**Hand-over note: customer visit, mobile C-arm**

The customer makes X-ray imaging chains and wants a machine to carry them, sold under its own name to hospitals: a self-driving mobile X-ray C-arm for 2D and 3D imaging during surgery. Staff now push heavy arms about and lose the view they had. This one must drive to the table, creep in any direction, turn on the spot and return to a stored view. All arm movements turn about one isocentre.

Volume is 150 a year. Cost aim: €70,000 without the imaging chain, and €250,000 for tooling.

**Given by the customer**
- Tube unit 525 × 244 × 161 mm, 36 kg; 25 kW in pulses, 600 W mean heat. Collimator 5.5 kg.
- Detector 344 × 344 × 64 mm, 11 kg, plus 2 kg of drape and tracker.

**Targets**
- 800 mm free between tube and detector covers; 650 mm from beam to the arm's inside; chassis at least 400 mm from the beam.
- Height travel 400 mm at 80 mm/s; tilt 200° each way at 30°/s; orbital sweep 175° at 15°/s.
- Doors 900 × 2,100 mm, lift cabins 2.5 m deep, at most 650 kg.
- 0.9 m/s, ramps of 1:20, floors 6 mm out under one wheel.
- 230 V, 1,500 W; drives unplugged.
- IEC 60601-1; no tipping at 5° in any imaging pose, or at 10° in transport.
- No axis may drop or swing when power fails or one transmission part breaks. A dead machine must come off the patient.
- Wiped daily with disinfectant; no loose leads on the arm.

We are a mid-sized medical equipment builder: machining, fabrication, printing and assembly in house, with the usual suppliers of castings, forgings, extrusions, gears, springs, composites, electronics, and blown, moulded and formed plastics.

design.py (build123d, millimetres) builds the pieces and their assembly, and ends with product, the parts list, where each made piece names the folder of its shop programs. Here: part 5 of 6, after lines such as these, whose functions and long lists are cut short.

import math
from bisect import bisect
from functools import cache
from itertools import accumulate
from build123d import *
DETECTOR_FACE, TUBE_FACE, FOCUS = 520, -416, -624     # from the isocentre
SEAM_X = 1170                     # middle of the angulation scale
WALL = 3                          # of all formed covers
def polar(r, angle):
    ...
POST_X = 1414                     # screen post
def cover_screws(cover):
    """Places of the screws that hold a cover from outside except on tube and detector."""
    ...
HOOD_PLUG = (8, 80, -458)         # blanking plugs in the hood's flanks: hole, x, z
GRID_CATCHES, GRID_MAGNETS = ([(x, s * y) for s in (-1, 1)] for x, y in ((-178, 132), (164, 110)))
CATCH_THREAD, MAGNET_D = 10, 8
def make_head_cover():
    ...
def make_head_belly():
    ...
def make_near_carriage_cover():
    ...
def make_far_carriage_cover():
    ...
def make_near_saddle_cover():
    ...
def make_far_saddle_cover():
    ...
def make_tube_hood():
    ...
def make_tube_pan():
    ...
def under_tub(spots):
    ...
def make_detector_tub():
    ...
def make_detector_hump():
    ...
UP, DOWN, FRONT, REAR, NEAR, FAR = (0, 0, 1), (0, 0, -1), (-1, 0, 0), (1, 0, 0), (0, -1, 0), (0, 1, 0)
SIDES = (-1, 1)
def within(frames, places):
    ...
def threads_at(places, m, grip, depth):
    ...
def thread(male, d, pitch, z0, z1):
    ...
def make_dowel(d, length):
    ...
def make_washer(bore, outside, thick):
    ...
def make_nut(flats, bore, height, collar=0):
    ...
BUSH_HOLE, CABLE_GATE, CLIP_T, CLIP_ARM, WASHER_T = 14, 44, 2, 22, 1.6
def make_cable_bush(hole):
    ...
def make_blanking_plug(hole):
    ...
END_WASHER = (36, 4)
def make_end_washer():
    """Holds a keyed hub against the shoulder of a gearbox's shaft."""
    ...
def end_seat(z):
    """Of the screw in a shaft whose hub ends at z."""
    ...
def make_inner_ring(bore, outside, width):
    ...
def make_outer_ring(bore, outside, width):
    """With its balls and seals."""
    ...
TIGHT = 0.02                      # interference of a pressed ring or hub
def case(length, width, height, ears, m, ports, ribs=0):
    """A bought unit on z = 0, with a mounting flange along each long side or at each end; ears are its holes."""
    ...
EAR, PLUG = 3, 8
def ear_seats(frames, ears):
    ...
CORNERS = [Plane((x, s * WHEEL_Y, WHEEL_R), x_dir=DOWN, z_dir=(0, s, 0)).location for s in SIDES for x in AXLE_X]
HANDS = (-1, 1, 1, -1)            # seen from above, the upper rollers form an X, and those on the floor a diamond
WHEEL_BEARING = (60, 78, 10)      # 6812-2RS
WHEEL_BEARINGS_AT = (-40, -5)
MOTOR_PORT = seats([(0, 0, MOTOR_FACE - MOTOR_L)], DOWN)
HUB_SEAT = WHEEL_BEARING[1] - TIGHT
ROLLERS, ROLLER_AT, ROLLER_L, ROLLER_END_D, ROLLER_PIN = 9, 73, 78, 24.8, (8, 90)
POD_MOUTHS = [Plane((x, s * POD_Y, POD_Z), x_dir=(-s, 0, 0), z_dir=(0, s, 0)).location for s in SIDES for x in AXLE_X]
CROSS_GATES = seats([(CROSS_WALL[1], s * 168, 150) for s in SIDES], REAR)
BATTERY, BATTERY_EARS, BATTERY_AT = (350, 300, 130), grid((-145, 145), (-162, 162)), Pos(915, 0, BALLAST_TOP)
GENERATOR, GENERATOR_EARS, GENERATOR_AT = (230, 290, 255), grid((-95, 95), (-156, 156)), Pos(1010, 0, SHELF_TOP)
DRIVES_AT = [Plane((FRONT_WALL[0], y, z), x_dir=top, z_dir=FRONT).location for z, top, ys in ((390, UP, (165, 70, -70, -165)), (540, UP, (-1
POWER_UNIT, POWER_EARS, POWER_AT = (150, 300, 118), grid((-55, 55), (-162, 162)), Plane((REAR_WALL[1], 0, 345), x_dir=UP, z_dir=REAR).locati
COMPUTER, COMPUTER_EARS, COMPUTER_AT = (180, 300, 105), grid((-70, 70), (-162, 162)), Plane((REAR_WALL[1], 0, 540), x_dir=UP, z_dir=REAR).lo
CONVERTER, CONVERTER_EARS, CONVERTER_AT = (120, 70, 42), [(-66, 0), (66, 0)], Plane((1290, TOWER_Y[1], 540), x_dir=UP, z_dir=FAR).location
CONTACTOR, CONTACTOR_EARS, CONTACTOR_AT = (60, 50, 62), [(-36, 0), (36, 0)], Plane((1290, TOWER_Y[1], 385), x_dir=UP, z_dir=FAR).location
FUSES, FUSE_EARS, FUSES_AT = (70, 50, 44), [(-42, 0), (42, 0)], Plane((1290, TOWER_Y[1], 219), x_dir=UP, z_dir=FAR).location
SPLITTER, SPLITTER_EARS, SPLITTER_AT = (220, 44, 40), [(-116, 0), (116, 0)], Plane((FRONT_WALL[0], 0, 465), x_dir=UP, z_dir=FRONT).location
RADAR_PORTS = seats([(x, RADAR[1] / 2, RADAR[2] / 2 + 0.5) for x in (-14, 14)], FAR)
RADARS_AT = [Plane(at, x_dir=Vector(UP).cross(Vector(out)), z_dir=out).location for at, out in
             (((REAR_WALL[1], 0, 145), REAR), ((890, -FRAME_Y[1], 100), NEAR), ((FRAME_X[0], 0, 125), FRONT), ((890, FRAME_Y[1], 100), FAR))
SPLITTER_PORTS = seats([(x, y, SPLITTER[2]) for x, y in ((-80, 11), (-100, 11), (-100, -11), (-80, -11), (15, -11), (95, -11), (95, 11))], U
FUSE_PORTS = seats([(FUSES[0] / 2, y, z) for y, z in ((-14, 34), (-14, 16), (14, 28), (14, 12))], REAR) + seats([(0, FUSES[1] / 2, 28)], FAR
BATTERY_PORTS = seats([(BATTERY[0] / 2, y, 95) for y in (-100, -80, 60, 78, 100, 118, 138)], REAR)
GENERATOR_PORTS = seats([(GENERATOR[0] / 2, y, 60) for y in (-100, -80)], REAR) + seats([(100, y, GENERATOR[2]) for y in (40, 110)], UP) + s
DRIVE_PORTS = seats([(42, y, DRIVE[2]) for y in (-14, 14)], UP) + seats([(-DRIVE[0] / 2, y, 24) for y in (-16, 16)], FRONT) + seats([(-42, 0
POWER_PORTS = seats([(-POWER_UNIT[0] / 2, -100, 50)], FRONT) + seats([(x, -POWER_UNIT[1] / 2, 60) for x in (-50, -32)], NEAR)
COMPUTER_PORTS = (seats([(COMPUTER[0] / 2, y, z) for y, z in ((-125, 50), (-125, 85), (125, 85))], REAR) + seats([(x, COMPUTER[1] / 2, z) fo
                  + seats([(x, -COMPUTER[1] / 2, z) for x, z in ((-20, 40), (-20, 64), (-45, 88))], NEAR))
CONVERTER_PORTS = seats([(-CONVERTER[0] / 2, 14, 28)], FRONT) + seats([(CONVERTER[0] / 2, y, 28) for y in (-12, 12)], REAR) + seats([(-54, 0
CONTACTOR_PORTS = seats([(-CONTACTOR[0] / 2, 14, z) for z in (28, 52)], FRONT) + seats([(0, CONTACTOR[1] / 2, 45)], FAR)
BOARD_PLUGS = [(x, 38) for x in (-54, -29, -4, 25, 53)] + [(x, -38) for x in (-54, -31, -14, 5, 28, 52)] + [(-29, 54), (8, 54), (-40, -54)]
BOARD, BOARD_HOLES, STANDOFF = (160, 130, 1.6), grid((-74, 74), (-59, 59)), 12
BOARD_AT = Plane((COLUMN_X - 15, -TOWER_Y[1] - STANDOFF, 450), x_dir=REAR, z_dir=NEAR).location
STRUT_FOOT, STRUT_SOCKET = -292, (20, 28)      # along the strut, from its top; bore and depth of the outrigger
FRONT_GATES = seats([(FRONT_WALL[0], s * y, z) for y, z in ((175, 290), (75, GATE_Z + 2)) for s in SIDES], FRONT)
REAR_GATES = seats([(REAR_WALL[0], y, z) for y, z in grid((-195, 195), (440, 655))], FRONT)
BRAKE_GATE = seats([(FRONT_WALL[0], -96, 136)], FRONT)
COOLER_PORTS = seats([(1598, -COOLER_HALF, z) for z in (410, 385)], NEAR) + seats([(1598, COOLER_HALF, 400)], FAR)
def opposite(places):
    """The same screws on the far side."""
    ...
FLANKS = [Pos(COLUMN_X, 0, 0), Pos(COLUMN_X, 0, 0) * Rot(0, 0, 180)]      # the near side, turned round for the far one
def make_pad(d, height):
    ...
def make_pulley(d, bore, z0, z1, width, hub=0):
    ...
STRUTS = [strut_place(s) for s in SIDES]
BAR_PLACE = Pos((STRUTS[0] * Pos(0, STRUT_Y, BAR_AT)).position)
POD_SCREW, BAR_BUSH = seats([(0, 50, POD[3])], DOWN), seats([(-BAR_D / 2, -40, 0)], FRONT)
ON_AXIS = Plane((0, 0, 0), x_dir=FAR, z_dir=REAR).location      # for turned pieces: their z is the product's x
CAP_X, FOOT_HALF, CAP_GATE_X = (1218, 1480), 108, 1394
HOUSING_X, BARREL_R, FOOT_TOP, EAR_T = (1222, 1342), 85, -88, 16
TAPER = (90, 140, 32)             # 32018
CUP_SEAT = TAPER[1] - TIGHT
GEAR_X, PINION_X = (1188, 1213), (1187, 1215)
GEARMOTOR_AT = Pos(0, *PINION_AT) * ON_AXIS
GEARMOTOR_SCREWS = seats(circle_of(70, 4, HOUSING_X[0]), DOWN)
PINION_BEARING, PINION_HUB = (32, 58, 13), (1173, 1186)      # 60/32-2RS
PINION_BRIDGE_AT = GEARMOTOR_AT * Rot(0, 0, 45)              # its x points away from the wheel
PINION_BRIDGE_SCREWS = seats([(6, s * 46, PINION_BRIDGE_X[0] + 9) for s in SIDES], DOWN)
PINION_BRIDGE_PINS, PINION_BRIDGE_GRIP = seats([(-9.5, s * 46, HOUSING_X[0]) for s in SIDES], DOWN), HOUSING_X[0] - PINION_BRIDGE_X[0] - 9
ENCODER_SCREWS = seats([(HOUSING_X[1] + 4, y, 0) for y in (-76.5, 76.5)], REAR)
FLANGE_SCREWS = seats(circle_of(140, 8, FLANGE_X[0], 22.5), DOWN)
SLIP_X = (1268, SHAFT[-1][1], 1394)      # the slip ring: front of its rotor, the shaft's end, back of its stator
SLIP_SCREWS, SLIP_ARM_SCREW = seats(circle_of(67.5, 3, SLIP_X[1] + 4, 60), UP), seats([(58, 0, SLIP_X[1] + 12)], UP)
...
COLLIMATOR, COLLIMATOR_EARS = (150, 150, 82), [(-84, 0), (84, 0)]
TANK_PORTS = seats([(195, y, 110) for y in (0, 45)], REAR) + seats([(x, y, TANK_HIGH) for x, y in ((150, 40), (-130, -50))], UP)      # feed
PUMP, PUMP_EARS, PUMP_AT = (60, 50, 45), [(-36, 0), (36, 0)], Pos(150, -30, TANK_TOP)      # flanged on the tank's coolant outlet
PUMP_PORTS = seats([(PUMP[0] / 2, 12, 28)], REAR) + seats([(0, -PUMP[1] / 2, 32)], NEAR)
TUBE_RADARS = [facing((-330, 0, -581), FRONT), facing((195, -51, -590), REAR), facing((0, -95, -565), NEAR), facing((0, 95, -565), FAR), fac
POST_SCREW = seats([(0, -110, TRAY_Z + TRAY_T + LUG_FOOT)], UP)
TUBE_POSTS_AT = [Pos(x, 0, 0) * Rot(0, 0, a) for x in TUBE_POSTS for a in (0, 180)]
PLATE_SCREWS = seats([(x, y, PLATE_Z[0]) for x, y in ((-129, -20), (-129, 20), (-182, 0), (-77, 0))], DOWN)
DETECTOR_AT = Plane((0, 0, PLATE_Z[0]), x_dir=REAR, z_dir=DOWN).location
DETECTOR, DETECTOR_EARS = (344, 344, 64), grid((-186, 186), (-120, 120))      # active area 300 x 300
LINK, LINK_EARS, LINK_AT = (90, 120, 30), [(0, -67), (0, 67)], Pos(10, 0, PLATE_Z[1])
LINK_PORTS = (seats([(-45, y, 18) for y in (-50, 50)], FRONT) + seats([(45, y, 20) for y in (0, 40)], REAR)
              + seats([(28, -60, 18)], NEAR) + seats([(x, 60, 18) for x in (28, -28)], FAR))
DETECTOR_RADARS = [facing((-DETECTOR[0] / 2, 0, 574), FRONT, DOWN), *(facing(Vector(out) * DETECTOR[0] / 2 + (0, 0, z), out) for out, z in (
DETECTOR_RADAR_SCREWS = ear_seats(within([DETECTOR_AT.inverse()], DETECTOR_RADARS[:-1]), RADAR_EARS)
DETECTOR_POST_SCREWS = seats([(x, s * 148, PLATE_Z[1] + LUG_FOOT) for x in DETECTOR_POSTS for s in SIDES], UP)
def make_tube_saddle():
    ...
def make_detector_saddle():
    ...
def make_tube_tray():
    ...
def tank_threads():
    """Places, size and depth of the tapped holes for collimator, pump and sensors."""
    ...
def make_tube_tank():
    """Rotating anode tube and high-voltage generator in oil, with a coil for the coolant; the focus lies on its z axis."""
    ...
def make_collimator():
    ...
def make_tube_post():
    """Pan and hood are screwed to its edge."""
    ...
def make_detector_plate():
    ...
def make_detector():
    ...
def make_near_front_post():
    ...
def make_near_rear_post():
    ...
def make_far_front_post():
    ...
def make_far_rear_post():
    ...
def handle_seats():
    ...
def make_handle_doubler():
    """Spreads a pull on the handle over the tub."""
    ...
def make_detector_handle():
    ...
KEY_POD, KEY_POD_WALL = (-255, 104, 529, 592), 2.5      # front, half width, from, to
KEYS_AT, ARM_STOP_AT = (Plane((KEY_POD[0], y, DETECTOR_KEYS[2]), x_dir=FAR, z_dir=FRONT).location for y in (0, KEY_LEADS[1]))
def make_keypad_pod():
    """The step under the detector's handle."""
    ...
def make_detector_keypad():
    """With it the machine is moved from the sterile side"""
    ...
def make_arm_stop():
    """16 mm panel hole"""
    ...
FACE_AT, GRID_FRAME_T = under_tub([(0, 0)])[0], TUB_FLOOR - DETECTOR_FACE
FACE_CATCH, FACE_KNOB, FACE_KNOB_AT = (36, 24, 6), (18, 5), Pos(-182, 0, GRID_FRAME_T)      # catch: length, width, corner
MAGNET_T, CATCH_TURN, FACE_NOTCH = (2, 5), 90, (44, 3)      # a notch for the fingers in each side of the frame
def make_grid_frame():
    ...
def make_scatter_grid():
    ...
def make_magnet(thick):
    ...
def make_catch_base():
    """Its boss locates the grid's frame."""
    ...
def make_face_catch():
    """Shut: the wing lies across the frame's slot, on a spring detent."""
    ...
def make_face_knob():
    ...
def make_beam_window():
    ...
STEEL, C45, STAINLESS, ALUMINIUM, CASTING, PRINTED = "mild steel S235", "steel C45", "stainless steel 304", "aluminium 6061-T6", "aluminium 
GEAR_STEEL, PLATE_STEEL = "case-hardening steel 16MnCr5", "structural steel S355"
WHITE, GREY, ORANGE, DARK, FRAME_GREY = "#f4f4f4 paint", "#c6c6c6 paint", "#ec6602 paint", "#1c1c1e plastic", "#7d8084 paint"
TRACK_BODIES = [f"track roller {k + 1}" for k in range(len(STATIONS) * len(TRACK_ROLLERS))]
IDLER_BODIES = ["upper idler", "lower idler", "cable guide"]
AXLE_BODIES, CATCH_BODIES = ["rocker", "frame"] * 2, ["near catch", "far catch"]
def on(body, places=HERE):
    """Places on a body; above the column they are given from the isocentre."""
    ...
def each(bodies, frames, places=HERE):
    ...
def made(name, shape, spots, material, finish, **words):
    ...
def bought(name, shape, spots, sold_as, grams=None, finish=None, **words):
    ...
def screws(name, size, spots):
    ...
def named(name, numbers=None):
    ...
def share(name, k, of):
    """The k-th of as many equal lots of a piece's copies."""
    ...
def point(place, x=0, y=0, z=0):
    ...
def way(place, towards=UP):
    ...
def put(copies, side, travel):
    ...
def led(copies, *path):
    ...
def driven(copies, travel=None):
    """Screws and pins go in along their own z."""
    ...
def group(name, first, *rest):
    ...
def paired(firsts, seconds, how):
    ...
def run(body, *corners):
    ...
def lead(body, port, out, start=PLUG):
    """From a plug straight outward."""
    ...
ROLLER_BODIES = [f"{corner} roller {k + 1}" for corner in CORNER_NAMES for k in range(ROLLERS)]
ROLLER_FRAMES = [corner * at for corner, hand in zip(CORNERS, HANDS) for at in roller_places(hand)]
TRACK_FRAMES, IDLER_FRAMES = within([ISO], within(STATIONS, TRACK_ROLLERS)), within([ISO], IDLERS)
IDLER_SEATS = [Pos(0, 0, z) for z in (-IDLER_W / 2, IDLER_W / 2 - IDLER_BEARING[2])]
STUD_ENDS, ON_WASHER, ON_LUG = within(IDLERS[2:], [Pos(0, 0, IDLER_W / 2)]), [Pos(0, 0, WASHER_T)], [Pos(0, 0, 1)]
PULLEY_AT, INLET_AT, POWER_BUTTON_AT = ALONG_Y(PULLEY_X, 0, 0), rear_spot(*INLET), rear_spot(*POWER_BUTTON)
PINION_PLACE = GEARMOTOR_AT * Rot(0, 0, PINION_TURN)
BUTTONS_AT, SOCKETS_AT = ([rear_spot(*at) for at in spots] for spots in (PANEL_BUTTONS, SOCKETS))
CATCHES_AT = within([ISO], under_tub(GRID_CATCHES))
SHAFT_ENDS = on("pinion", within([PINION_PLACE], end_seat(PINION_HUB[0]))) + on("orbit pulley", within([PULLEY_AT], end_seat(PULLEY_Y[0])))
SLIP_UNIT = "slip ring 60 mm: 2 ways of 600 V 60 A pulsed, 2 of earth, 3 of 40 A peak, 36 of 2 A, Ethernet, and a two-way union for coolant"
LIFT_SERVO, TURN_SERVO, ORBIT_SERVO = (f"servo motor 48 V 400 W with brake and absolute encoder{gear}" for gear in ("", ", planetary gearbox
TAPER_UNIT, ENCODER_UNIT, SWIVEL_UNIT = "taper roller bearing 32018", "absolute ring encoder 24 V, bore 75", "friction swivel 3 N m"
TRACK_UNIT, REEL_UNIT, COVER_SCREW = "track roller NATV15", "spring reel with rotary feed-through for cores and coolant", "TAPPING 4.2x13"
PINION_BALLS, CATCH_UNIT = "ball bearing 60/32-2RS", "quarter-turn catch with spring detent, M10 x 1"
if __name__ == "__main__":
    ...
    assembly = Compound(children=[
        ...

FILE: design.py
        *bought("Pinion outer ring", make_outer_ring(*PINION_BEARING), on("head", [GEARMOTOR_AT * Pos(0, 0, PINION_HUB[0])]), PINION_BALLS, 85),  # Pinion outer ring
        *made("Pinion bridge", make_pinion_bridge(), on("head", [PINION_BRIDGE_AT]), ALUMINIUM, "aluminium"),  # Pinion bridge
        *bought("Pinion bridge pin", make_dowel(6, 24), on("head", within(within([PINION_BRIDGE_AT], PINION_BRIDGE_PINS), [Pos(0, 0, -12)])), "ISO2338 6x24"),  # Pinion bridge pin
        *screws("Pinion bridge screw", "ISO4762 M8x55", on("head", within([PINION_BRIDGE_AT], PINION_BRIDGE_SCREWS))),  # Pinion bridge screw
        *bought("Angulation motor", make_angulation_motor(), on("head", [GEARMOTOR_AT]), TURN_SERVO, 4600, DARK, threads=threads_at(GEARMOTOR_SCREWS, 6, EAR_T, 12)),  # Angulation motor
        *bought("Angulation motor shaft", make_angulation_motor_shaft(), on("pinion", [PINION_PLACE]), TURN_SERVO, 220, threads=threads_at(end_seat(PINION_HUB[0]), 6, END_WASHER[1] + 0.5, 17)),  # Angulation motor shaft
        *made("End washer", make_end_washer(), SHAFT_ENDS, STAINLESS, "stainless steel"),  # End washer
        *screws("Shaft screw", "ISO10642 M6x20", SHAFT_ENDS),  # Shaft screw
        *screws("Gearbox screw", "ISO4762 M6x25", on("head", within([GEARMOTOR_AT], GEARMOTOR_SCREWS))),  # Gearbox screw
        *bought("Locknut", make_locknut(), on("carriage", [ON_AXIS * Pos(0, 0, HOUSING_X[1])]), "locknut M90 x 2 with locking screws", 680, threads=[thread(False, 90, 2, 0, 20)]),  # Locknut
        *bought("Encoder head", make_encoder_head(), on("head", [ON_AXIS]), ENCODER_UNIT, 380, DARK, threads=threads_at(SLIP_ARM_SCREW, 4, 12, 10)),  # Encoder head
        *bought("Encoder ring", make_encoder_ring(), on("carriage", [ON_AXIS]), ENCODER_UNIT, 120),  # Encoder ring
        *screws("Encoder screw", "ISO4762 M4x12", on("head", ENCODER_SCREWS)),  # Encoder screw
        *bought("Slip ring rotor", make_slip_ring_rotor(), on("carriage", [ON_AXIS]), SLIP_UNIT, 450, "aluminium"),  # Slip ring rotor
        *bought("Slip ring stator", make_slip_ring_stator(), on("head", [ON_AXIS]), SLIP_UNIT, 500, DARK),  # Slip ring stator
        *screws("Slip ring screw", "ISO4762 M3x10", on("carriage", within([ON_AXIS], SLIP_SCREWS))),  # Slip ring screw
        *screws("Slip ring arm screw", "ISO4762 M4x20", on("head", within([ON_AXIS], SLIP_ARM_SCREW))),  # Slip ring arm screw
        *made("Head belly", make_head_belly(), on("head"), "ABS", GREY),  # Head belly
        *bought("Belly spacer", make_spacer(BELLY_SPACER), on("head", within(BELLY_SEATS, [Pos(0, 0, -WALL - BELLY_SPACER)])), f"spacer 10 x 5.3 x {BELLY_SPACER}", 6, "aluminium"),  # Belly spacer
        *screws("Belly screw", "ISO7380 M5x50", on("head", BELLY_SEATS)),  # Belly screw
        *made("Head face", make_head_face(), on("head"), "acetal (POM)", "#f4f4f4 plastic"),  # Head face
        *bought("Face spacer", make_spacer(FACE_SPACER), on("head", within(FACE_SCREWS, [Pos(0, 0, -FACE_T - FACE_SPACER)])), f"spacer 10 x 5.3 x {FACE_SPACER}", 4, "aluminium"),  # Face spacer
        *screws("Face screw", "ISO7380 M5x45", on("head", FACE_SCREWS)),  # Face screw
        *made("Screen mast", make_screen_mast(), on("head"), STEEL, "zinc steel"),  # Screen mast
        *bought("Cable bush", make_cable_bush(BUSH_HOLE), on("frame", within([BAR_PLACE], BAR_BUSH)) + on("head", MAST_BUSH) + on("frame", BRAKE_GATE), "snap bush for a 14 mm hole, nylon", 1, DARK, material="nylon"),  # Cable bush
        *screws("Mast screw", "ISO4762 M6x20", on("head", MAST_SCREWS)),  # Mast screw
        *made("Head cover block", make_head_cover_block(), on("head"), PRINTED, DARK),  # Head cover block
        *screws("Block screw", "ISO4762 M5x12", on("head", BLOCK_SCREWS)),  # Block screw
        *made("Head cover", make_head_cover(), on("head"), "ABS", WHITE),  # Head cover
        *screws("Head cover screw", COVER_SCREW, on("head", cover_screws("head"))),  # Head cover screw
        # screen and hand control
        *bought("Swivel base", make_swivel_base(), on("head", [Pos(POST_X, 0, 0)]), SWIVEL_UNIT, 160, threads=threads_at(within([Pos(-POST_X, 0, 0)], SWIVEL_SCREWS), 5, MAST_T, 10)),  # Swivel base
        *bought("Swivel top", make_swivel_top(), on("screen", [Pos(POST_X, 0, 0)]), SWIVEL_UNIT, 150, threads=threads_at(within([Pos(-POST_X, 0, 0)], NECK_SCREW), 5, 8, 10)),  # Swivel top
        *screws("Swivel screw", "ISO4762 M5x14", on("head", SWIVEL_SCREWS)),  # Swivel screw
        *made("Screen neck", make_screen_neck(), on("screen"), PRINTED, WHITE),  # Screen neck
        *screws("Neck screw", "ISO7380 M5x16", on("screen", NECK_SCREW)),  # Neck screw
        *made("Screen shell", make_screen_shell(), on("screen", [SCREEN_AT]), "ABS", WHITE),  # Screen shell
        *bought("Touch panel", make_touch_panel(), on("screen", [SCREEN_AT]), "touch screen 13 inch, 24 V 20 W, VESA 75", 1500, "#111114 plastic", threads=threads_at(VESA, 4, 5 + WALL, 10) + threads_at(HOLSTER_SCREWS, 4, 4 + WALL, 10)),  # Touch panel
        *screws("Screen screw", "ISO7380 M4x16", on("screen", within([SCREEN_AT], VESA))),  # Screen screw
        *made("Holster", make_holster(), on("screen"), PRINTED, WHITE),  # Holster
        *screws("Holster screw", "ISO7380 M4x16", on("screen", within([SCREEN_AT], HOLSTER_SCREWS))),  # Holster screw
        *made("Hand control", make_hand_control(), on("hand control", [CONTROL_AT]), PRINTED, WHITE),  # Hand control
        *made("Hand control back", make_hand_control_back(), on("hand control", [CONTROL_AT]), "ABS", "#f4f4f4 plastic"),  # Hand control back
        *bought("Keypad", make_keypad(), on("hand control", [CONTROL_AT]), "membrane keypad, 17 keys, 24 V", 12, "#dcdcdc plastic"),  # Keypad
        *bought("Exposure button", make_button(16), on("hand control", [CONTROL_AT * Pos(*BUTTON_AT)]), "snap-in push button 16 mm, 24 V", 8, "#e8c21c plastic"),  # Exposure button
        *bought("Halt button", make_button(10), on("hand control", [CONTROL_AT * Pos(*RED_AT)]), "snap-in push button 10 mm, 24 V", 4, "#d01818 plastic"),  # Halt button
        # carriage
        *made("Carriage flange", make_carriage_flange(), on("carriage"), ALUMINIUM, "aluminium"),  # Carriage flange
        *screws("Flange screw", "ISO4762 M10x80", on("carriage", within([ON_AXIS], FLANGE_SCREWS))),  # Flange screw
        *made("Scale ring", make_scale_ring(), on("carriage"), ALUMINIUM, "aluminium"),  # Scale ring
        *screws("Ring screw", "ISO10642 M6x20", on("carriage", RING_SCREWS)),  # Ring screw
        *made("Angulation scale", make_angulation_scale(), on("carriage", [Pos(SEAM_X, 0, 0)]), "PET", "#f0cf1e plastic"),  # Angulation scale
        *made("Carriage cheek", make_carriage_cheek(), on("carriage", FLIPS), PLATE_STEEL, "zinc steel"),  # Carriage cheek
        *bought("Cheek pin", make_dowel(8, 32), on("carriage", within(within(FLIPS, CHEEK_PINS), [Pos(0, 0, -32)])), "ISO2338 8x32"),  # Cheek pin
        *screws("Cheek screw", "ISO4762 M10x35", on("carriage", within(FLIPS, CHEEK_SCREWS))),  # Cheek screw
        *made("Cheek tie", make_cheek_tie(), on("carriage", TIES), ALUMINIUM, "aluminium"),  # Cheek tie
        *screws("Tie screw", "ISO4762 M10x40", on("carriage", within(FLIPS, within(TIES, TIE_SCREWS)))),  # Tie screw
        *made("Roller block", make_roller_block(), on("carriage", STATIONS), ALUMINIUM, "aluminium"),  # Roller block
        *made("Block shim", make_block_shim(), on("carriage", STATIONS), STAINLESS, "stainless steel"),  # Block shim
        *screws("Roller block screw", "ISO4762 M10x25", on("carriage", within(STATIONS, BLOCK_SEATS))),  # Roller block screw
        *bought("Block pin", make_dowel(8, 32), on("carriage", within(within(STATIONS, BLOCK_PINS), [Pos(0, 0, -36)])), "ISO2338 8x32"),  # Block pin
        *bought("Track roller", make_track_ring(), each(TRACK_BODIES, TRACK_FRAMES), TRACK_UNIT, 78),  # Track roller
        *bought("Track sleeve", make_track_sleeve(), on("carriage", within(STATIONS, TRACK_ROLLERS)), TRACK_UNIT, 27),  # Track sleeve
        *bought("Track pin", make_dowel(TRACK_ROLLER[0], TRACK_PIN[1] - TRACK_PIN[0]), on("carriage", within(within(STATIONS, TRACK_ROLLERS), [Pos(0, 0, TRACK_PIN[0])])), "hardened dowel pin DIN 6325, 15 x 36", 50),  # Track pin

        *made("Race wiper", make_race_wiper(), on("carriage", FINGER_GUARDS), "felt", "#a4a6a9 fabric"),  # Race wiper
        *made("Finger guard", make_finger_guard(), on("carriage", FINGER_GUARDS), "acetal (POM)", "#c6c6c6 plastic"),  # Finger guard
        *screws("Guard screw", "ISO10642 M4x16", on("carriage", within(FINGER_GUARDS, GUARD_SCREWS))),  # Guard screw
        *bought("Orbit brake", make_orbit_brake(), on("carriage", FLIPS), "spring-applied pad brake 24 V 15 W, 1.2 kN", 1500, DARK),  # Orbit brake
        *screws("Orbit brake screw", "ISO4762 M8x25", on("carriage", within(FLIPS, ORBIT_BRAKE_SCREWS))),  # Orbit brake screw
        *bought("Orbit reader", make_orbit_reader(), on("carriage", [READER_AT]), "read head of an absolute magnetic tape encoder, 24 V, gap to 4 mm", 120, DARK),  # Orbit reader
        *screws("Reader screw", "ISO4762 M4x50", on("carriage", within([READER_AT], READER_SCREWS))),  # Reader screw
        *made("Idler stud", make_idler_stud(), on("carriage", IDLERS[:2]), C45, "blackened steel"),  # Idler stud
        *made("Idler sleeve", make_idler_sleeve(), on("carriage", IDLERS[:2]), ALUMINIUM, "aluminium"),  # Idler sleeve
        *made("Idler spacer", make_idler_spacer(), on("carriage", IDLERS), ALUMINIUM, "aluminium"),  # Idler spacer
        *made("Guide stud", make_guide_stud(), on("carriage", IDLERS[2:]), C45, "blackened steel"),  # Guide stud
        *made("Pressure roller", make_pressure_roller(), each(IDLER_BODIES, IDLER_FRAMES), ALUMINIUM, "aluminium"),  # Pressure roller
        *bought("Idler inner ring", make_inner_ring(*IDLER_BEARING), on("carriage", within(IDLERS, IDLER_SEATS)), "BEARING 6003"),  # Idler inner ring
        *bought("Idler outer ring", make_outer_ring(*IDLER_BEARING), each(IDLER_BODIES, IDLER_FRAMES, IDLER_SEATS), "BEARING 6003"),  # Idler outer ring
        *bought("Stud washer", make_washer(8.4, 24, 2), on("carriage", STUD_ENDS), "wide washer ISO 7093, M8", 6),  # Stud washer
        *screws("Guide roller screw", "ISO4762 M8x65", on("carriage", within(STUD_ENDS, [Pos(0, 0, 2)]))),  # Guide roller screw
        *bought("Orbit motor", make_orbit_motor(), on("carriage"), ORBIT_SERVO, 4200, DARK, threads=threads_at(HYPOID_SCREWS, 6, 20, 12) + threads_at(DRAW_SCREW, 6, DRAW_GRIP, 14)),  # Orbit motor
        *bought("Orbit motor shaft", make_orbit_motor_shaft(), on("orbit pulley", [PULLEY_AT]), ORBIT_SERVO, 220, threads=threads_at(end_seat(PULLEY_Y[0]), 6, END_WASHER[1] + 0.5, 17)),  # Orbit motor shaft
        *screws("Orbit motor screw", "ISO4762 M6x30", on("carriage", within(HYPOID_SCREWS, ON_WASHER))),  # Orbit motor screw
        *made("Tension lug", make_tension_lug(), on("carriage"), STEEL, "zinc steel"),  # Tension lug
        *screws("Tension lug screw", "ISO4762 M6x30", on("carriage", TENSION_SCREWS)),  # Tension lug screw
        *screws("Draw screw", "ISO4762 M6x40", on("carriage", DRAW_SCREW)),  # Draw screw
        *bought("Orbit pulley", make_pulley(PULLEY_D, 20, *PULLEY_Y, BELT_W), on("orbit pulley", [PULLEY_AT]), "toothed pulley 48 AT5-32", 450, "aluminium"),  # Orbit pulley
        *bought("Reel spindle", make_reel_spindle(), on("carriage", [REEL_AT]), REEL_UNIT, 450, threads=threads_at(within([REEL_AT.inverse()], REEL_SCREWS), 5, 20, 12)),  # Reel spindle
        *bought("Reel hub", make_reel_hub(), on("drum", [REEL_AT]), REEL_UNIT, 600),  # Reel hub
        *screws("Reel screw", "ISO4762 M5x30", on("carriage", REEL_SCREWS)),  # Reel screw
        *made("Cable drum", make_cable_drum(), on("drum", [REEL_AT]), "acetal (POM)", DARK),  # Cable drum
        *screws("Drum screw", COVER_SCREW, on("drum", within([REEL_AT], DRUM_SCREWS))),  # Drum screw
        *made("Cover bridge", make_cover_bridge(), on("carriage", FLIPS), PRINTED, DARK),  # Cover bridge
        *bought("Cover washer", make_washer(6.4, 12, WASHER_T), on("carriage", within(FLIPS, BRIDGE_SCREWS)) + on("C", within(TUBE_POSTS_AT, POST_SCREW)), "ISO7089 M6"),  # Cover washer
        *screws("Bridge screw", "ISO4762 M6x16", on("carriage", within(within(FLIPS, BRIDGE_SCREWS), ON_WASHER))),  # Bridge screw
        *made("Near carriage cover", make_near_carriage_cover(), on("carriage"), "ABS", GREY),  # Near carriage cover
        *made("Far carriage cover", make_far_carriage_cover(), on("carriage"), "ABS", GREY),  # Far carriage cover
        *made("Near saddle cover", make_near_saddle_cover(), on("carriage"), "ABS", WHITE),  # Near saddle cover
        *made("Far saddle cover", make_far_saddle_cover(), on("carriage"), "ABS", WHITE),  # Far saddle cover
        *screws("Carriage cover screw", COVER_SCREW, on("carriage", [at for c in ("carriage", "saddle") for at in cover_screws(c) + opposite(cover_screws(c))])),  # Carriage cover screw
        *made("Cheek cap", make_cheek_cap(), on("carriage", FLIPS), "ABS", WHITE),  # Cheek cap
        *bought("Cap sleeve", make_washer(6.2, 8, CAP_FLOOR), on("carriage", within(within(FLIPS, CAP_SCREW), [Pos(0, 0, -CAP_FLOOR)])), "compression sleeve 8 x 6.2 x 3", finish="brass"),  # Cap sleeve
        *screws("Cheek cap screw", "ISO4762 M6x16", on("carriage", within(FLIPS, CAP_SCREW))),  # Cheek cap screw
        *made("Cheek wiper", make_cheek_wiper(), on("carriage", FLIPS), PRINTED, GREY),  # Cheek wiper
        *made("Sensor window", make_sensor_window(), on("carriage", within(FLIPS, [window_place()])), "acrylic", DARK),  # Sensor window
        *bought("Window sensor", make_pad(9, 7), on("carriage", within(FLIPS, [window_place()])), "time-of-flight distance sensor 24 V", 2, DARK),  # Window sensor
        # the C
        *made("C profile", make_c_profile(), on("C"), "aluminium 6063-T6", WHITE, set=True),  # C profile
        *made("Inner wire", make_inner_wire(), on("C", [Pos(0, s * WIRE_Y, 0) for s in SIDES]), "spring steel", "steel"),  # Inner wire
        *made("Outer wire", make_outer_wire(), on("C", [Pos(0, s * WIRE_Y, 0) for s in SIDES]), "spring steel", "steel"),  # Outer wire
        *made("Orbit scale", make_orbit_scale(), on("C", SCALES), "PET", "#2b8fd8 plastic"),  # Orbit scale
        *bought("Code tape", make_code_tape(), on("C"), "self-adhesive absolute magnetic tape 10 x 1.4", 190, DARK, material="rubber"),  # Code tape
        *bought("Orbit belt", make_orbit_belt(), on("C"), "toothed belt 32 AT5 with high-flex cords, open length", 400, "#e6e6e0 plastic", material="TPU"),  # Orbit belt
        *made("Belt comb", make_belt_comb(), on("C", CLAMPS), ALUMINIUM, "aluminium"),  # Belt comb
        *made("Belt clamp", make_belt_clamp(), on("C", CLAMPS), STAINLESS, "stainless steel"),  # Belt clamp
        *screws("Clamp screw", "ISO10642 M5x16", on("C", within(CLAMPS, CLAMP_SCREWS))),  # Clamp screw
        *made("End plate", make_end_plate(), on("C", C_ENDS), ALUMINIUM, "aluminium"),  # End plate
        *made("Detector strip", make_detector_strip(), on("C", STRIPS), STAINLESS, "stainless steel"),  # Detector strip
        *screws("Strip screw", "ISO10642 M3x8", on("C", within(STRIPS, STRIP_SCREWS))),  # Strip screw
        *screws("End screw", "ISO10642 M6x20", on("C", within(C_ENDS, END_SCREWS))),  # End screw
        *bought("Orbit buffer", make_buffer(), on("C", within(C_ENDS, BUFFERS)), "rubber buffer 16 x 10, M6 stud", 6, "black rubber", material="rubber", threads=[thread(True, 6, 1, 0, 7)]),  # Orbit buffer
        *bought("Junction box", make_junction_box(), on("C", C_ENDS[1:]), "junction box 600 V with a gland for flat cable 30 x 5, three sockets and a twin hose coupling", 220, DARK),  # Junction box
        *screws("Junction screw", "ISO4762 M4x35", on("C", within(C_ENDS[1:], JUNCTION_SCREWS))),  # Junction screw
        *made("Detector end cap", make_detector_end_cap(), on("C", C_ENDS[:1]), "ABS", WHITE),  # Detector end cap
        *made("Tube end cap", make_tube_end_cap(), on("C", C_ENDS[1:]), "ABS", GREY),  # Tube end cap
        *screws("End cap screw", "ISO4762 M5x12", on("C", within(C_ENDS, END_CAP_SCREWS))),  # End cap screw
        # tube unit
        *made("Tube saddle", make_tube_saddle(), on("C"), ALUMINIUM, "aluminium"),  # Tube saddle
        *screws("Tube bolt", "ISO4762 M8x40", on("C", TUBE_BOLTS)),  # Tube bolt
        *made("Tube tray", make_tube_tray(), on("C"), STEEL, "zinc steel"),  # Tube tray
        *screws("Tray screw", "ISO10642 M8x20", on("C", TRAY_SCREWS)),  # Tray screw
        *bought("Tube tank", make_tube_tank(), on("C", [TANK_AT]), "X-ray monoblock 125 kV 25 kW with rotating anode, cooling coil and thermal switch", 36000, "aluminium", threads=[t for lot in tank_threads() for t in threads_at(*lot)]),  # Tube tank
        *screws("Tank screw", "ISO4762 M8x12", on("C", ear_seats([TANK_AT], TANK_EARS))),  # Tank screw
        *bought("Collimator", make_collimator(), on("C", [Pos(0, 0, TANK_TOP)]), "motorised collimator 24 V with dose meter", 5500, DARK),  # Collimator
        *screws("Collimator screw", "ISO4762 M6x12", on("C", ear_seats([Pos(0, 0, TANK_TOP)], COLLIMATOR_EARS))),  # Collimator screw
        *bought("Coolant pump", case(*PUMP, PUMP_EARS, 4, PUMP_PORTS), on("C", [PUMP_AT]), "sealed coolant pump 24 V 10 W, 2 l/min, with expansion bellows", 300, DARK),  # Coolant pump
        *screws("Pump screw", "ISO4762 M4x10", on("C", ear_seats([PUMP_AT], PUMP_EARS))),  # Pump screw
        *made("Tube post", make_tube_post(), on("C", TUBE_POSTS_AT), "ABS", DARK),  # Tube post
        *screws("Tube post screw", "ISO4762 M6x14", on("C", within(within(TUBE_POSTS_AT, POST_SCREW), ON_WASHER))),  # Tube post screw
        *made("Tube pan", make_tube_pan(), on("C"), "ABS", GREY),  # Tube pan
        *made("Tube hood", make_tube_hood(), on("C"), "ABS", WHITE),  # Tube hood
        *bought("Hood plug", make_blanking_plug(HOOD_PLUG[0]), on("C", cover_screws("plugs")), "blanking plug for an 8 mm hole, nylon", 0.5, "#a4a6a9 plastic", material="nylon"),  # Hood plug
        *screws("Tube cover screw", COVER_SCREW, on("C", cover_screws("pan") + cover_screws("hood"))),  # Tube cover screw
        *made("Beam window", make_beam_window(), on("C", [Pos(0, 0, TUBE_FACE)]), "PET", "#4a4b4e plastic"),  # Beam window
        # detector
        *made("Detector saddle", make_detector_saddle(), on("C"), ALUMINIUM, "aluminium"),  # Detector saddle
        *screws("Detector bolt", "ISO4762 M8x40", on("C", DETECTOR_BOLTS)),  # Detector bolt
        *made("Detector plate", make_detector_plate(), on("C"), ALUMINIUM, "aluminium"),  # Detector plate
        *screws("Plate screw", "ISO10642 M8x25", on("C", PLATE_SCREWS)),  # Plate screw
        *bought("Detector", make_detector(), on("C", [DETECTOR_AT]), "CMOS flat detector 300 x 300, 24 V 30 W", 11000, DARK, threads=threads_at(DETECTOR_RADAR_SCREWS, 4, EAR, 8)),  # Detector
        *screws("Detector screw", "ISO4762 M6x10", on("C", ear_seats([DETECTOR_AT], DETECTOR_EARS))),  # Detector screw
        *bought("Detector link", case(*LINK, LINK_EARS, 4, LINK_PORTS), on("C", [LINK_AT]), "detector link with collision sensing, 24 V 8 W", 350, "aluminium"),  # Detector link
        *screws("Link screw", "ISO4762 M4x10", on("C", ear_seats([LINK_AT], LINK_EARS))),  # Link screw
        *made("Near front post", make_near_front_post(), on("C"), PRINTED, DARK),  # Near front post
        *made("Far front post", make_far_front_post(), on("C"), PRINTED, DARK),  # Far front post
        *made("Near rear post", make_near_rear_post(), on("C"), PRINTED, DARK),  # Near rear post
        *made("Far rear post", make_far_rear_post(), on("C"), PRINTED, DARK),  # Far rear post
        *screws("Detector post screw", "ISO4762 M5x12", on("C", DETECTOR_POST_SCREWS)),  # Detector post screw
        *made("Detector hump", make_detector_hump(), on("C"), "ABS", GREY),  # Detector hump
        *made("Detector tub", make_detector_tub(), on("C"), "ABS", WHITE),  # Detector tub
        *screws("Detector cover screw", COVER_SCREW, on("C", cover_screws("hump") + cover_screws("tub"))),  # Detector cover screw
        *made("Detector handle", make_detector_handle(), on("C"), PRINTED, GREY),  # Detector handle
        *made("Keypad pod", make_keypad_pod(), on("C"), PRINTED, WHITE),  # Keypad pod
        *bought("Detector keypad", make_detector_keypad(), on("C", [KEYS_AT]), "membrane keypad, 6 keys, 24 V", 4, "#c6c6c6 plastic"),  # Detector keypad
        *bought("Arm stop", make_arm_stop(), on("C", [ARM_STOP_AT]), "emergency stop 16 mm, two channels, 24 V 1 A", 20, "#d01818 plastic", threads=[thread(True, 16, 1, 0, -18)]),  # Arm stop
        *bought("Arm stop nut", make_nut(19, 16, 4), on("C", [ARM_STOP_AT * Pos(0, 0, -KEY_POD_WALL - 4)]), "locknut of the small emergency stop", 2, DARK, threads=[thread(False, 16, 1, 0, 4)]),  # Arm stop nut
        *made("Handle doubler", make_handle_doubler(), on("C"), PRINTED, DARK),  # Handle doubler
        *screws("Detector handle screw", "TAPPING 4.2x19", on("C", handle_seats())),  # Detector handle screw
        *made("Grid frame", make_grid_frame(), on("grid", [FACE_AT]), ALUMINIUM, WHITE),  # Grid frame
        *bought("Scatter grid", make_scatter_grid(), on("grid", [FACE_AT]), "anti-scatter grid 15:1 with carbon covers", 800, "#77797d plastic"),  # Scatter grid
        *bought("Grid magnet", make_magnet(MAGNET_T[0]), on("grid", under_tub(GRID_MAGNETS)), f"MAGNET {MAGNET_D}x{MAGNET_T[0]}"),  # Grid magnet
        *bought("Tub magnet", make_magnet(MAGNET_T[1]), on("C", within(under_tub(GRID_MAGNETS), [Pos(0, 0, -MAGNET_T[1])])), f"MAGNET {MAGNET_D}x{MAGNET_T[1]}"),  # Tub magnet
        *bought("Catch base", make_catch_base(), on("C", under_tub(GRID_CATCHES)), CATCH_UNIT, 8, "#f4f4f4 plastic", threads=[thread(True, CATCH_THREAD, 1, 0, -9)]),  # Catch base
        *bought("Face catch", make_face_catch(), each(CATCH_BODIES, CATCHES_AT), CATCH_UNIT, 5, "#f4f4f4 plastic"),  # Face catch
        *bought("Catch nut", make_nut(16, CATCH_THREAD, 5), on("C", within(under_tub(GRID_CATCHES), [Pos(0, 0, -WALL - 5)])), "ISO4035 M10x1"),  # Catch nut
        *bought("Face knob", make_face_knob(), on("grid", [FACE_AT * FACE_KNOB_AT]), "knob 18 mm with M4 stud", 3, DARK, threads=[thread(True, 4, 0.7, 0, 0.5 - GRID_FRAME_T)]),  # Face knob
    ])

    def wheel_copy(k):
        return f"{'Left' if HANDS[k] > 0 else 'Right'} wheel body-{HANDS[:k + 1].count(HANDS[k])}"

    def wheel_order(k):
        out, back, n = way(CORNERS[k]), way(CORNERS[k], DOWN), k + 1
        rings = lambda m: [f"Wheel inner ring-{m}", f"Wheel outer ring-{m}"]
        rollers = [step for m in range(k * ROLLERS + 1, n * ROLLERS + 1) for step in [
            *group(f"roller {m}", f"Roller core-{m}", driven([f"Roller tread-{m}"], 80), driven(share("Roller bush", m - 1, len(ROLLER_BODIES)), 12)),
            *put(f"@roller {m}", way(ROLLER_FRAMES[m - 1], REAR), 40), *driven([f"Roller pin-{m}"], 120)]]
        return [*put(f"Wheel axle-{n}", out, 20), *driven(share("Axle screw", k, 4)),
                *group(f"hub {n}", f"Cone hub-{n}", driven(share("Drive pin", k, 4), 70), put(rings(2 * n - 1), back, 25), put(f"Bearing spacer-{n}", out, 50), put(rings(2 * n), out, 25)), *put(f"@hub {n}", out, 60),
                *led([f"Wheel motor-{n}", f"Wheel motor shaft-{n}"], Vector(back) * 148, (0, 0, 200)), *put(f"Bearing retainer-{n}", out, 35), *driven(share("Wheel motor screw", k, 4)),
                *put(f"Drive cap-{n}", out, 25), *driven(share("Drive cap screw", k, 4)), *group(f"wheel {n}", wheel_copy(k), rollers), *put(f"@wheel {n}", out, 90), *put(f"Wheel lock-{n}", out, 15), *driven([f"Jam screw-{n}"])]

    def flank_order(k):
        inward = way(FLANKS[k], FAR)
        return group(f"flank {k + 1}", [f"Rail-{k + 1}", *share("Guide block", k, 2)], put(f"Slide plate-{k + 1}", inward, 20), driven(share("Guide screw", k, 2)))

    def idler_order(k, stud, *rest):
        rings = lambda m: [f"Idler inner ring-{m}", f"Idler outer ring-{m}"]
        return [*group(f"idler {k}", stud, put(rings(2 * k - 1), FAR, 120), put(f"Idler spacer-{k}", FAR, 120), put(f"Pressure roller-{k}", FAR, 120), put(rings(2 * k), FAR, 100)), *put(f"@idler {k}", FAR, 30), *(step for lot in rest for step in lot)]

    def block_order(k):
        tracks = [step for m in (2 * k + 1, 2 * k + 2) for step in [*put([f"Track roller-{m}", f"Track sleeve-{m}"], way(TRACK_FRAMES[m - 1], FRONT), 45), *put(f"Track pin-{m}", way(TRACK_FRAMES[m - 1], DOWN), 60)]]
        guard = [*driven([f"Race wiper-{k + 1}"], 10), *driven([f"Finger guard-{k + 1}"], 10), *driven(share("Guard screw", k, 4))]
        return [*put(f"Block shim-{k + 1}", way(STATIONS[k], NEAR), 10), *group(f"block {k + 1}", f"Roller block-{k + 1}", tracks, guard), *put(f"@block {k + 1}", way(STATIONS[k], NEAR), 60), *driven(share("Roller block screw", k, 4)), *driven(share("Block pin", k, 4), 40)]

    def cap_order(k):
        out = way(FLIPS[k], NEAR)
        return [*group(f"cap {k + 1}", f"Cheek cap-{k + 1}", put(f"Cheek wiper-{k + 1}", FRONT, 30), driven([f"Cap sleeve-{k + 1}"], 45)), *put(f"@cap {k + 1}", out, 150), *driven([f"Cheek cap screw-{k + 1}"], 55),
                *group(f"window {k + 1}", f"Sensor window-{k + 1}", put(f"Window sensor-{k + 1}", way(FLIPS[k], FAR), 10)), *put(f"@window {k + 1}", out, 15)]

    def radar_order(*numbers):
        return [*driven(named("Proximity sensor", numbers), 20), *driven(named("Proximity screw", [2 * n - k for n in numbers for k in (1, 0)]))]

    def strut_order(n, fairing):
        below = way(STRUTS[0], DOWN)
        return [*group(f"strut {n}", f"Strut-{n}", put(f"Force sensor-{n}", RAKE, 30), driven([f"Force sensor screw-{n}"]), put(fairing, below, 340), driven([f"Strut pin-{n}"], 10)),
                *put(f"@strut {n}", RAKE, 160), *(step for part in ("washer", "nut") for step in led(f"Strut {part}-{n}", Vector(below) * 18, (0, 0, -180), (0, 120 * SIDES[n - 1], 0)))]

    RAKE = way(STRUTS[0])
    ORDER = [
        {"put": ["Floor plate-1"]}, *put("Side plate-1", NEAR, 20), *put("Side plate-2", FAR, 20), *put("Nose plate-1", UP, 150), *put("Nose ledge-1", FRONT, 20), *put("Cross wall-1", UP, 150), *put("Front wall-1", UP, 130),
        *put(["Near tower plate-1", "Far tower plate-1"], REAR, 240), *put("Rear wall-1", REAR, 20), *put([*named("Outrigger"), "Rear stay-1"], REAR, 20),
        *led("Gusset-1", (0, 0, 10), (0, -130, 0)), *led("Gusset-2", (0, 0, 10), (0, 130, 0)), *driven([*named("Gate bush")[:-2], "Cable bush-3"], 10), *driven("Loop clip", 20), *driven("Feed clip", 20), *driven("Cord grip", 20), *driven("Clip screw"), *driven("Panel screw", 20),
        *group("rocker", "Rocker beam-1", put("Rocker end-1", NEAR, 20), put("Rocker end-2", FAR, 20), put("Rocker beam-2", REAR, 20), driven("Rocker bush", 20), wheel_order(0), wheel_order(2)),
        *put("@rocker", DOWN, 160), *put("Rocker pin-1", FRONT, 150), *wheel_order(1), *wheel_order(3),
        *put(named("Lower buffer"), UP, 20), *flank_order(0), *flank_order(1),
        *group("column", "Column-1", put("Height scale-1", NEAR, 10), driven(named("Gate bush")[-2:-1], 10), put(named("Nut plate"), DOWN, 110), driven("Slide pin", 30), put("Column foot-1", DOWN, 20), driven("Foot screw"), put(["Ball screw-1", "Ball nut-1"], DOWN, 520), driven("Nut screw"),
               put("Screw guard-1", UP, 650), put("Harness spacer-1", FRONT, 10), driven("Harness clip", 10), driven("Harness screw"),
               group("brake", "Brake plate-1", put(["Screw brake-1", "Brake rotor-1"], UP, 20), driven("Brake screw"), put(named("Brake post"), DOWN, 10), driven("Brake plate screw")),
               put("@brake", DOWN, 125), put("Screw pulley-1", DOWN, 95), put(["Thrust housing-1", "Thrust sleeve-1"], DOWN, 75), put("Thrust locknut-1", DOWN, 15),
               put("@flank 1", NEAR, 20), put("@flank 2", FAR, 20), driven("Slide screw")),
        *put("@column", UP, 720), *driven("Thrust screw"), *driven("Brake post screw"), *({"put": [copy], "in_place": "poured"} for copy in named("Rail bed")), *driven("Rail screw"),
        *(step for n, s in enumerate(SIDES, 1) for step in led(f"Thrust nut-{n}", (0, 0, 12), (-75, 0, 0), (0, 35 * s, 0), (0, 0, 800))), *led(named("Thrust nut", (3, 4)), (0, 0, 12), (150, 0, 0)),
        *group("stop 1", "Lift stop-1", put("Upper buffer-1", DOWN, 10)), *group("stop 2", "Lift stop-2", put("Upper buffer-2", DOWN, 10)), *put(["@stop 1", "@stop 2"], UP, 130), *driven("Stop screw"), *driven("Limit sensor", 45), *driven("Sensor nut", 30),
        # The endless lift belt is hung round the screw before the column goes in; to change it, prop the column and unbolt the thrust unit.
        *group("lift drive", "Motor bracket-1", put(["Lift motor-1", "Lift motor shaft-1"], UP, 50), driven("Lift motor screw"), put("Motor pulley-1", DOWN, 40), driven("Pulley washer", 10), driven("Pulley screw")),
        *put("@lift drive", UP, 200), *driven(share("Slot washer", 0, 2), 10), *driven("Bracket screw"), {"put": ["Lift belt-1"], "in_place": "threaded"},
        *put([*named("Servo drive"), "Distribution block-1"], FRONT, 30), *driven("Drive screw"), *put(["Converter-1", "Contactor-1", "Fuse block-1"], FAR, 30), *driven("Side unit screw", 170),
        *driven("Backup battery", 30), *driven("Backup screw", 170), *radar_order(1, 2, 3, 4),
        *put(["Power unit-1", "Computer-1"], REAR, 150), *driven("Rear unit screw"), *put("Cooler-1", REAR, 60), *driven("Cooler screw"), *driven(named("Earth lug", (1, 2)), 130), *driven(named("Earth screw", (1, 2)), 130),
        *put("Ballast-1", UP, 150), *driven("Ballast screw"), *put("Battery-1", UP, 100), *driven("Battery screw"), *put("Generator shelf-1", UP, 160), *driven("Shelf screw"), *put("Generator-1", UP, 50), *driven("Generator screw"),
        *group("near shell", "Near lower shell-1", put(["Sill lug-1", "Nose lug-1", "Front lug-1", "Tail lug-1", "Tail strap-1"], FAR, 60)), *put("@near shell", NEAR, 420), *group("far shell", "Far lower shell-1", put(["Sill lug-2", "Nose lug-2", "Front lug-2", "Tail lug-2"], NEAR, 60)), *put("@far shell", FAR, 420),
        *driven("Sill screw"), *driven("Tail lug screw"), *driven("Ledge screw"), *driven("Tail screw"), *driven("Standoff", 15), *put("Safety board-1", NEAR, 20), *driven("Board screw"),
        *(step for k in range(4) for step in [*group(f"wheel cover {k + 1}", f"Wheel cover-{k + 1}", put(f"Cable guard-{k + 1}", DOWN, 30)), *put(f"@wheel cover {k + 1}", way(POD_MOUTHS[k]), 60)]),
        *group("nose", "Nose cover-1", put("Nose rib-1", DOWN, 60)), *put("@nose", UP, 320), *driven("Nose screw"),
        *group("deck", "Deck trim-1", put("Deck-1", DOWN, 260), driven("Cord grommet", 15)), *put("@deck", UP, 400), *put("Column wiper-1", UP, 150), *driven("Wiper screw"),
        *group("far fairing", "Far strut fairing-1", put("Cord clip-1", RAKE, 160)), *strut_order(1, "Near strut fairing-1"), *strut_order(2, "@far fairing"),
        *group("handle", "Handle bar-1", put("Handle pod-1", NEAR, 290), driven("Pod screw"), led("Cable bush-1", (-8, 0, 0), (0, 0, 50)), driven("Stop button", 40), led("Stop nut-1", (30.5, 0, 0), (0, 0, 50)), led("Grip sensor-1", (-8, 0, 0), (0, 0, 50)), put("Pod lid-1", UP, 20), driven("Lid screw", 50), put("Elbow-1", NEAR, 30), put("Elbow-2", FAR, 30)),
        *put("@handle", RAKE, 30), *driven("Elbow screw"),
        *group("near panel", "Near body panel-1", put("Panel lug-1", FAR, 60), driven("Reset button", 35), driven("Release button", 35), driven("Release selector", 35),
               driven("Foot switch socket", 30), put("Socket nut-2", way(SOCKETS_AT[0], DOWN), 25),
               *(put(f"Button nut-{n}", way(at, DOWN), 30) for n, at in enumerate(BUTTONS_AT, 2))), *put("@near panel", NEAR, 320),
        *group("far panel", "Far body panel-1", put("Panel lug-2", NEAR, 60), driven("Mains socket", 30), put("Socket nut-1", way(INLET_AT, DOWN), 25), driven("Monitor socket", 30), put("Socket nut-3", way(SOCKETS_AT[1], DOWN), 25),
               driven("Power button", 35), put("Button nut-1", way(POWER_BUTTON_AT, DOWN), 30)), *put("@far panel", FAR, 320), *driven("Stay screw"),
        *group("cap", "Column cap-1", driven(named("Gate bush")[-1:], 10), driven(["Earth lug-3"], 10), driven(["Earth screw-3"]), put(named("Belly spacer"), DOWN, 20), put("Head belly-1", DOWN, 100), driven("Belly screw")), *put("@cap", UP, 60), *driven("Cap screw"),
        *group("housing", "Head housing-1", put(["Taper cup-1", "Taper cone-1"], FRONT, 40), put(["Taper cup-2", "Taper cone-2"], REAR, 40)), *put("@housing", UP, 50), *driven("Housing screw", 260),
        *put(["Angulation motor-1", "Angulation motor shaft-1"], REAR, 170), *driven("Gearbox screw"),
        *group("shaft", "Angulation shaft-1", put("Angulation wheel-1", REAR, 200)), *put("@shaft", FRONT, 200), *put("Locknut-1", REAR, 40), *put(["Encoder head-1", "Encoder ring-1"], REAR, 45), *driven("Encoder screw", 190),
        *group("pinion", "Pinion-1", put(["Pinion inner ring-1", "Pinion outer ring-1"], FRONT, 20)), *put("@pinion", FRONT, 60), *driven(["End washer-1"], 10), *driven(["Shaft screw-1"]),
        *group("bridge", "Pinion bridge-1", put(named("Pinion bridge pin"), REAR, 20)), *put("@bridge", FRONT, 70), *driven("Pinion bridge screw"),
        *put(["Slip ring rotor-1", "Slip ring stator-1"], REAR, 130), *driven("Slip ring screw", 25), *driven("Slip ring arm screw"),
        *put(named("Face spacer"), FRONT, 40), *put("Head face-1", FRONT, 50), *driven("Face screw"),
        *group("mast", "Screen mast-1", put(["Swivel base-1", "Swivel top-1"], UP, 20), driven("Swivel screw"), put("Cable bush-2", DOWN, 10)), *put("@mast", UP, 300), *driven("Mast screw", 300),
        *put("Head cover block-1", REAR, 70), *driven("Block screw", 70),
        *put("Head cover-1", UP, 330), *driven("Head cover screw"), *put("Screen neck-1", UP, 50), *driven("Neck screw"),
        *group("screen", "Screen shell-1", put("Touch panel-1", way(SCREEN_AT), 30), put("Holster-1", way(SCREEN_AT, DOWN), 50), driven("Holster screw")), *put("@screen", way(SCREEN_AT), 30), *driven("Screen screw"),
        *group("control", "Hand control-1", driven("Keypad", 10), driven("Exposure button", 15), driven("Halt button", 15), put("Hand control back-1", way(CONTROL_AT, DOWN), 10)), *put("@control", way(CONTROL_AT, FAR), 140),
        *group("flange", "Carriage flange-1", driven(["Earth lug-4"], 10), driven(["Earth screw-4"]), put("Scale ring-1", REAR, 20), driven("Ring screw"), put("Angulation scale-1", REAR, 30), put(share("Cheek pin", 0, 2), NEAR, 20), put(share("Cheek pin", 1, 2), FAR, 20)),
        *put("@flange", FRONT, 30), *driven("Flange screw"), *put("Cover bridge-1", UP, 40), *put("Cover bridge-2", DOWN, 40), *driven(share("Cover washer", 0, 2), 10), *driven("Bridge screw"),
        *group("reel", "Cable drum-1", put(["Reel spindle-1", "Reel hub-1"], NEAR, 60), driven("Drum screw")),
        *group("near cheek", "Carriage cheek-1", put("@reel", FAR, 30), driven("Reel screw"), put(named("Cheek tie"), FAR, 20), driven(share("Tie screw", 0, 2)),
               idler_order(3, "Guide stud-1", put("Stud washer-1", FAR, 10), driven("Guide roller screw")), *(idler_order(k, f"Idler stud-{k}", put(f"Idler sleeve-{k}", FAR, 90)) for k in (1, 2))),
        *put("@near cheek", NEAR, 200),
        *group("far cheek", "Carriage cheek-2", put(["Orbit motor-1", "Orbit motor shaft-1"], NEAR, 30), driven(share("Slot washer", 1, 2), 10), driven("Orbit motor screw"),
               put("Tension lug-1", DOWN, 60), driven("Tension lug screw"), driven("Draw screw"), put("Orbit reader-1", NEAR, 20), driven("Reader screw"),
               put("Orbit pulley-1", NEAR, 50), driven(["End washer-2"], 10), driven(["Shaft screw-2"])),
        *put("@far cheek", FAR, 200), *driven("Cheek screw"), *driven(share("Tie screw", 1, 2)),
        *group("C", "C profile-1", put(["Inner wire-1", "Outer wire-1"], NEAR, 30), put(["Inner wire-2", "Outer wire-2"], FAR, 30), *(driven([copy], 10) for copy in named("Orbit scale")),
               *(put(f"Belt comb-{k + 1}", way(C_ENDS[k], REAR), 20) for k in (0, 1)), [{"put": [band], "in_place": "wound"} for band in ("Orbit belt-1", "Code tape-1")], driven("Belt clamp", 15), driven("Clamp screw"), driven("Detector strip", 10), driven("Strip screw"),
               *(group(f"end {k + 1}", f"End plate-{k + 1}", put(share("Orbit buffer", k, 2), way(C_ENDS[k], DOWN), 12)) + put(f"@end {k + 1}", way(C_ENDS[k]), 60) for k in (0, 1)), driven("End screw"),
               driven("Junction box", 15), driven("Junction screw"), driven("Detector end cap", 20), driven("Tube end cap", 45), driven("End cap screw", 130)),
        *put("@C", FRONT, 150), *(step for k in range(4) for step in block_order(k)), *put("Orbit brake-1", NEAR, 70), *put("Orbit brake-2", FAR, 70), *driven("Orbit brake screw"),
        *put("Near carriage cover-1", NEAR, 200), *put("Far carriage cover-1", FAR, 200), *put("Near saddle cover-1", NEAR, 200), *put("Far saddle cover-1", FAR, 200), *driven("Carriage cover screw"), *cap_order(0), *cap_order(1),
        *put("Tube pan-1", UP, 150), *put("Tube saddle-1", UP, 130), *driven("Tube bolt", 200), *put("Tube tray-1", UP, 70), *driven("Tray screw", 150), *put(named("Tube post"), UP, 60), *driven(share("Cover washer", 1, 2), 10), *driven("Tube post screw"),
        *group("tank", "Tube tank-1", radar_order(*range(5, 10))), *put("@tank", UP, 100), *driven("Tank screw"), *put("Collimator-1", UP, 20), *driven("Collimator screw"), *driven("Coolant pump", 10), *driven("Pump screw"),
        *group("hood", "Tube hood-1", put("Beam window-1", UP, 10), driven("Hood plug", 10)), *put("@hood", UP, 220), *driven("Tube cover screw"),
        *put("Detector hump-1", DOWN, 120), *put("Detector saddle-1", DOWN, 130), *driven("Detector bolt", 250),
        *group("plate", "Detector plate-1", put("Detector link-1", UP, 20), driven("Link screw"), radar_order(14), put(["Near front post-1", "Far front post-1", "Near rear post-1", "Far rear post-1"], UP, 20), driven("Detector post screw")),
        *put("@plate", DOWN, 80), *driven("Plate screw"), *group("detector", "Detector-1", radar_order(*range(10, 14))), *put("@detector", DOWN, 20), *driven("Detector screw", 90),
        *group("keys", "Keypad pod-1", driven("Detector keypad", 10), driven("Arm stop", 25), put("Arm stop nut-1", REAR, 25)),
        *group("grid", "Grid frame-1", put(["Scatter grid-1", *named("Grid magnet")], UP, 10), driven("Face knob", 10)),
        *group("tub", "Detector tub-1", put(named("Tub magnet"), DOWN, 10), put("@grid", DOWN, 10), put([*named("Catch base"), *named("Face catch")], DOWN, 20), put(named("Catch nut"), UP, 10), put("@keys", FRONT, 30),
               put("Handle doubler-1", UP, 50), put("Detector handle-1", DOWN, 30), driven("Detector handle screw")), *put("@tub", DOWN, 130), *driven("Detector cover screw"),
    ]

    SHELLS = ["Near lower shell-1", "Far lower shell-1"]
    WELDS = [("Side plate", "Floor plate"), ("Side plate", "Nose plate"), ("Nose ledge", "Nose plate"), ("Cross wall", "Floor plate"), ("Side plate", "Cross wall"),
             ("Rocker end", "Rocker beam-1"), ("Rocker end", "Rocker beam-2"), ("Front wall", "Floor plate"), ("Side plate", "Front wall"), ("Outrigger", "Rear wall"),
             ("Rear stay", "Rear wall"), ("Gusset", "Front wall"), ("Gusset", ["Near tower plate-1", "Far tower plate-1"]),
             *((f"{side} tower plate", other) for side in ("Near", "Far") for other in ("Floor plate", "Front wall", "Rear wall"))]

    # Scales, windows and wipers sit on adhesive tape, and the sensor window peels off its screw; a bead of silicone keeps each fairing from turning.
    GLUED = [("Sill lug", SHELLS), ("Nose lug", SHELLS), ("Front lug", SHELLS), ("Tail lug", SHELLS), ("Tail strap", SHELLS[:1]), ("Nose rib", "Nose cover"), ("Screw guard", "Ball nut"),
             ("Panel lug", ["Near body panel-1", "Far body panel-1"]), ("Deck trim", "Deck"), ("Cable guard", "Wheel cover"),
             ("Near strut fairing", "Strut-1"), ("Far strut fairing", "Strut-2"), ("Cord clip", "Far strut fairing"), ("Elbow", "Handle bar"), ("Grip sensor", "Handle bar"), ("Height scale", "Column"), ("Upper buffer", "Lift stop"), ("Lower buffer", "Floor plate"),
             ("Hand control back", "Hand control"), ("Keypad", "Hand control"), ("Exposure button", "Hand control"), ("Halt button", "Hand control"), ("Angulation scale", "Scale ring"), ("Cheek wiper", "Cheek cap"),
             ("Sensor window", "Cheek cap"), ("Window sensor", "Sensor window"), ("Keypad pod", "Detector tub"), ("Detector keypad", "Keypad pod"), ("Orbit scale", "C profile"), ("Code tape", "C profile"), ("Beam window", "Tube hood"),
             ("Rail bed", ["Near tower plate-1", "Far tower plate-1"]), ("Scatter grid", "Grid frame"), ("Grid magnet", "Grid frame"), ("Tub magnet", "Detector tub")]
    PRESSED = [("Drive pin", "Cone hub"), ("Wheel outer ring", "Cone hub"), ("Roller pin", [wheel_copy(k) for k in range(4)]), ("Rocker bush", "Rocker beam"), ("Rocker pin", "Nose plate"), ("Rocker pin", "Cross wall"),
               ("Taper cone", "Angulation shaft"), ("Taper cup", "Head housing"), ("Angulation wheel", "Angulation shaft"),
               ("Encoder ring", "Angulation shaft"), ("Cheek pin", "Carriage flange"), ("Track pin", "Roller block"), ("Block pin", "Carriage cheek"), ("Idler stud", "Carriage cheek-1"), ("Idler outer ring", "Pressure roller"), ("Slide pin", "Column"), ("Strut pin", "Strut"), ("Hood plug", "Tube hood"),
               ("Roller bush", "Roller core"), ("Pinion inner ring", "Pinion"), ("Pinion bridge pin", "Pinion bridge"),
               ("Cable bush", ["Handle bar-1", "Screen mast-1", "Front wall-1"]),
               ("Gate bush", [*["Cross wall-1"] * len(CROSS_GATES), *["Front wall-1"] * len(FRONT_GATES), *["Rear wall-1"] * len(REAR_GATES), "Near tower plate-1", "Column-1", "Column cap-1"])]
    # Every screw, strut and stud in a metal thread is set with medium thread lock, but for the earth screws and those that touch ABS.
    JOINS = [join for lot, how in ((WELDS, "weld"), (GLUED, "glue"), (PRESSED, "press"), ([("Roller tread", "Roller core")], "overmould"),
                                   ([("Wheel cover", SHELLS), ("Cord grommet", "Deck")], "snap"),
                                   ([("Inner wire", "C profile"), ("Outer wire", "C profile")], "stake")) for pair in lot for join in paired(*pair, how)]

    # Seats that are held to a band: piece, band, and a point on the axis and the diameter of each
    SEATS = [("Cone hub", "JS7", [([0, 0, z + WHEEL_BEARING[2] / 2], HUB_SEAT) for z in WHEEL_BEARINGS_AT]),
             ("Pressure roller", "JS7", [([0, 0, s * (IDLER_W - IDLER_BEARING[2]) / 2], IDLER_SEAT) for s in SIDES]),
             ("Head housing", "JS7", [([x - s * TAPER[2] / 2, 0, 0], CUP_SEAT) for x, s in zip(HOUSING_X, SIDES)]),
             ("Pinion bridge", "H7", [([0, 0, sum(PINION_HUB) / 2], PINION_BEARING[1])]),
             ("Angulation shaft", "js7", [([0, 0, x], d + TIGHT) for x, d in ((sum(GEAR_X) / 2, 110), (sum(HOUSING_X) / 2, TAPER[0]), (1370, 75))])]

    def leads(body, place, ports):
        return lambda k, out: lead(body, place * ports[k], out)

    battery, generator, charger, computer, converter, contactor, fuses, splitter = (leads("frame", *unit) for unit in (
        (BATTERY_AT, BATTERY_PORTS), (GENERATOR_AT, GENERATOR_PORTS), (POWER_AT, POWER_PORTS), (COMPUTER_AT, COMPUTER_PORTS), (CONVERTER_AT, CONVERTER_PORTS), (CONTACTOR_AT, CONTACTOR_PORTS),
        (FUSES_AT, FUSE_PORTS), (SPLITTER_AT, SPLITTER_PORTS)))
    tank, pump, link, junction = (leads("C", *unit) for unit in ((TANK_AT, TANK_PORTS), (PUMP_AT, PUMP_PORTS), (LINK_AT, LINK_PORTS), (C_ENDS[1], JUNCTION_PORTS)))
    drive = [leads("frame", at, DRIVE_PORTS) for at in DRIVES_AT]
    radar = [leads(body, at, RADAR_PORTS) for body, places in (("frame", RADARS_AT), ("C", TUBE_RADARS + DETECTOR_RADARS)) for at in places]
    PLUG_NAMES = ["supply", "stop", "hand control", "computer", "contactor", "drives", "generator", "radar", "limits", "backup", "buttons", "arm", "foot switch", "selector"]
    board = lambda name, out, aside=0: lead("frame", BOARD_AT * Pos(*BOARD_PLUGS[PLUG_NAMES.index(name)]) * Pos(aside, 0), out, BOARD[2])
    wheel_motor = lambda k: lead(AXLE_BODIES[k], CORNERS[k] * MOTOR_PORT[0], 30)
    behind = lambda button: lead("frame", button * Rot(180, 0, 0), 30, 30)
    fixed = lambda *corners: run("frame", *corners)
    down_strut = lambda k, y, top: fixed(*(point(STRUTS[k], y=y, z=z) for z in (top, STRUT_FOOT - 65)))
    in_c = lambda r, y, *angles, body="C": run(body, *((polar(r, a)[0], y, polar(r, a)[1]) for a in angles))
    at_end = lambda k, *corners: run("C", *(point(C_ENDS[k], *p) for p in corners))
    ring_in = lambda y, z: run("head", (SLIP_X[2], y, z), (1428, y, z), (1428, y, -60), (CAP_GATE_X + z, y, -95))
    ring_out = lambda y, z: run("carriage", (SLIP_X[0], y, z), (1140, y, z))
    cooler, reel = leads("frame", Location(), COOLER_PORTS), leads("carriage", REEL_AT, REEL_PORTS)
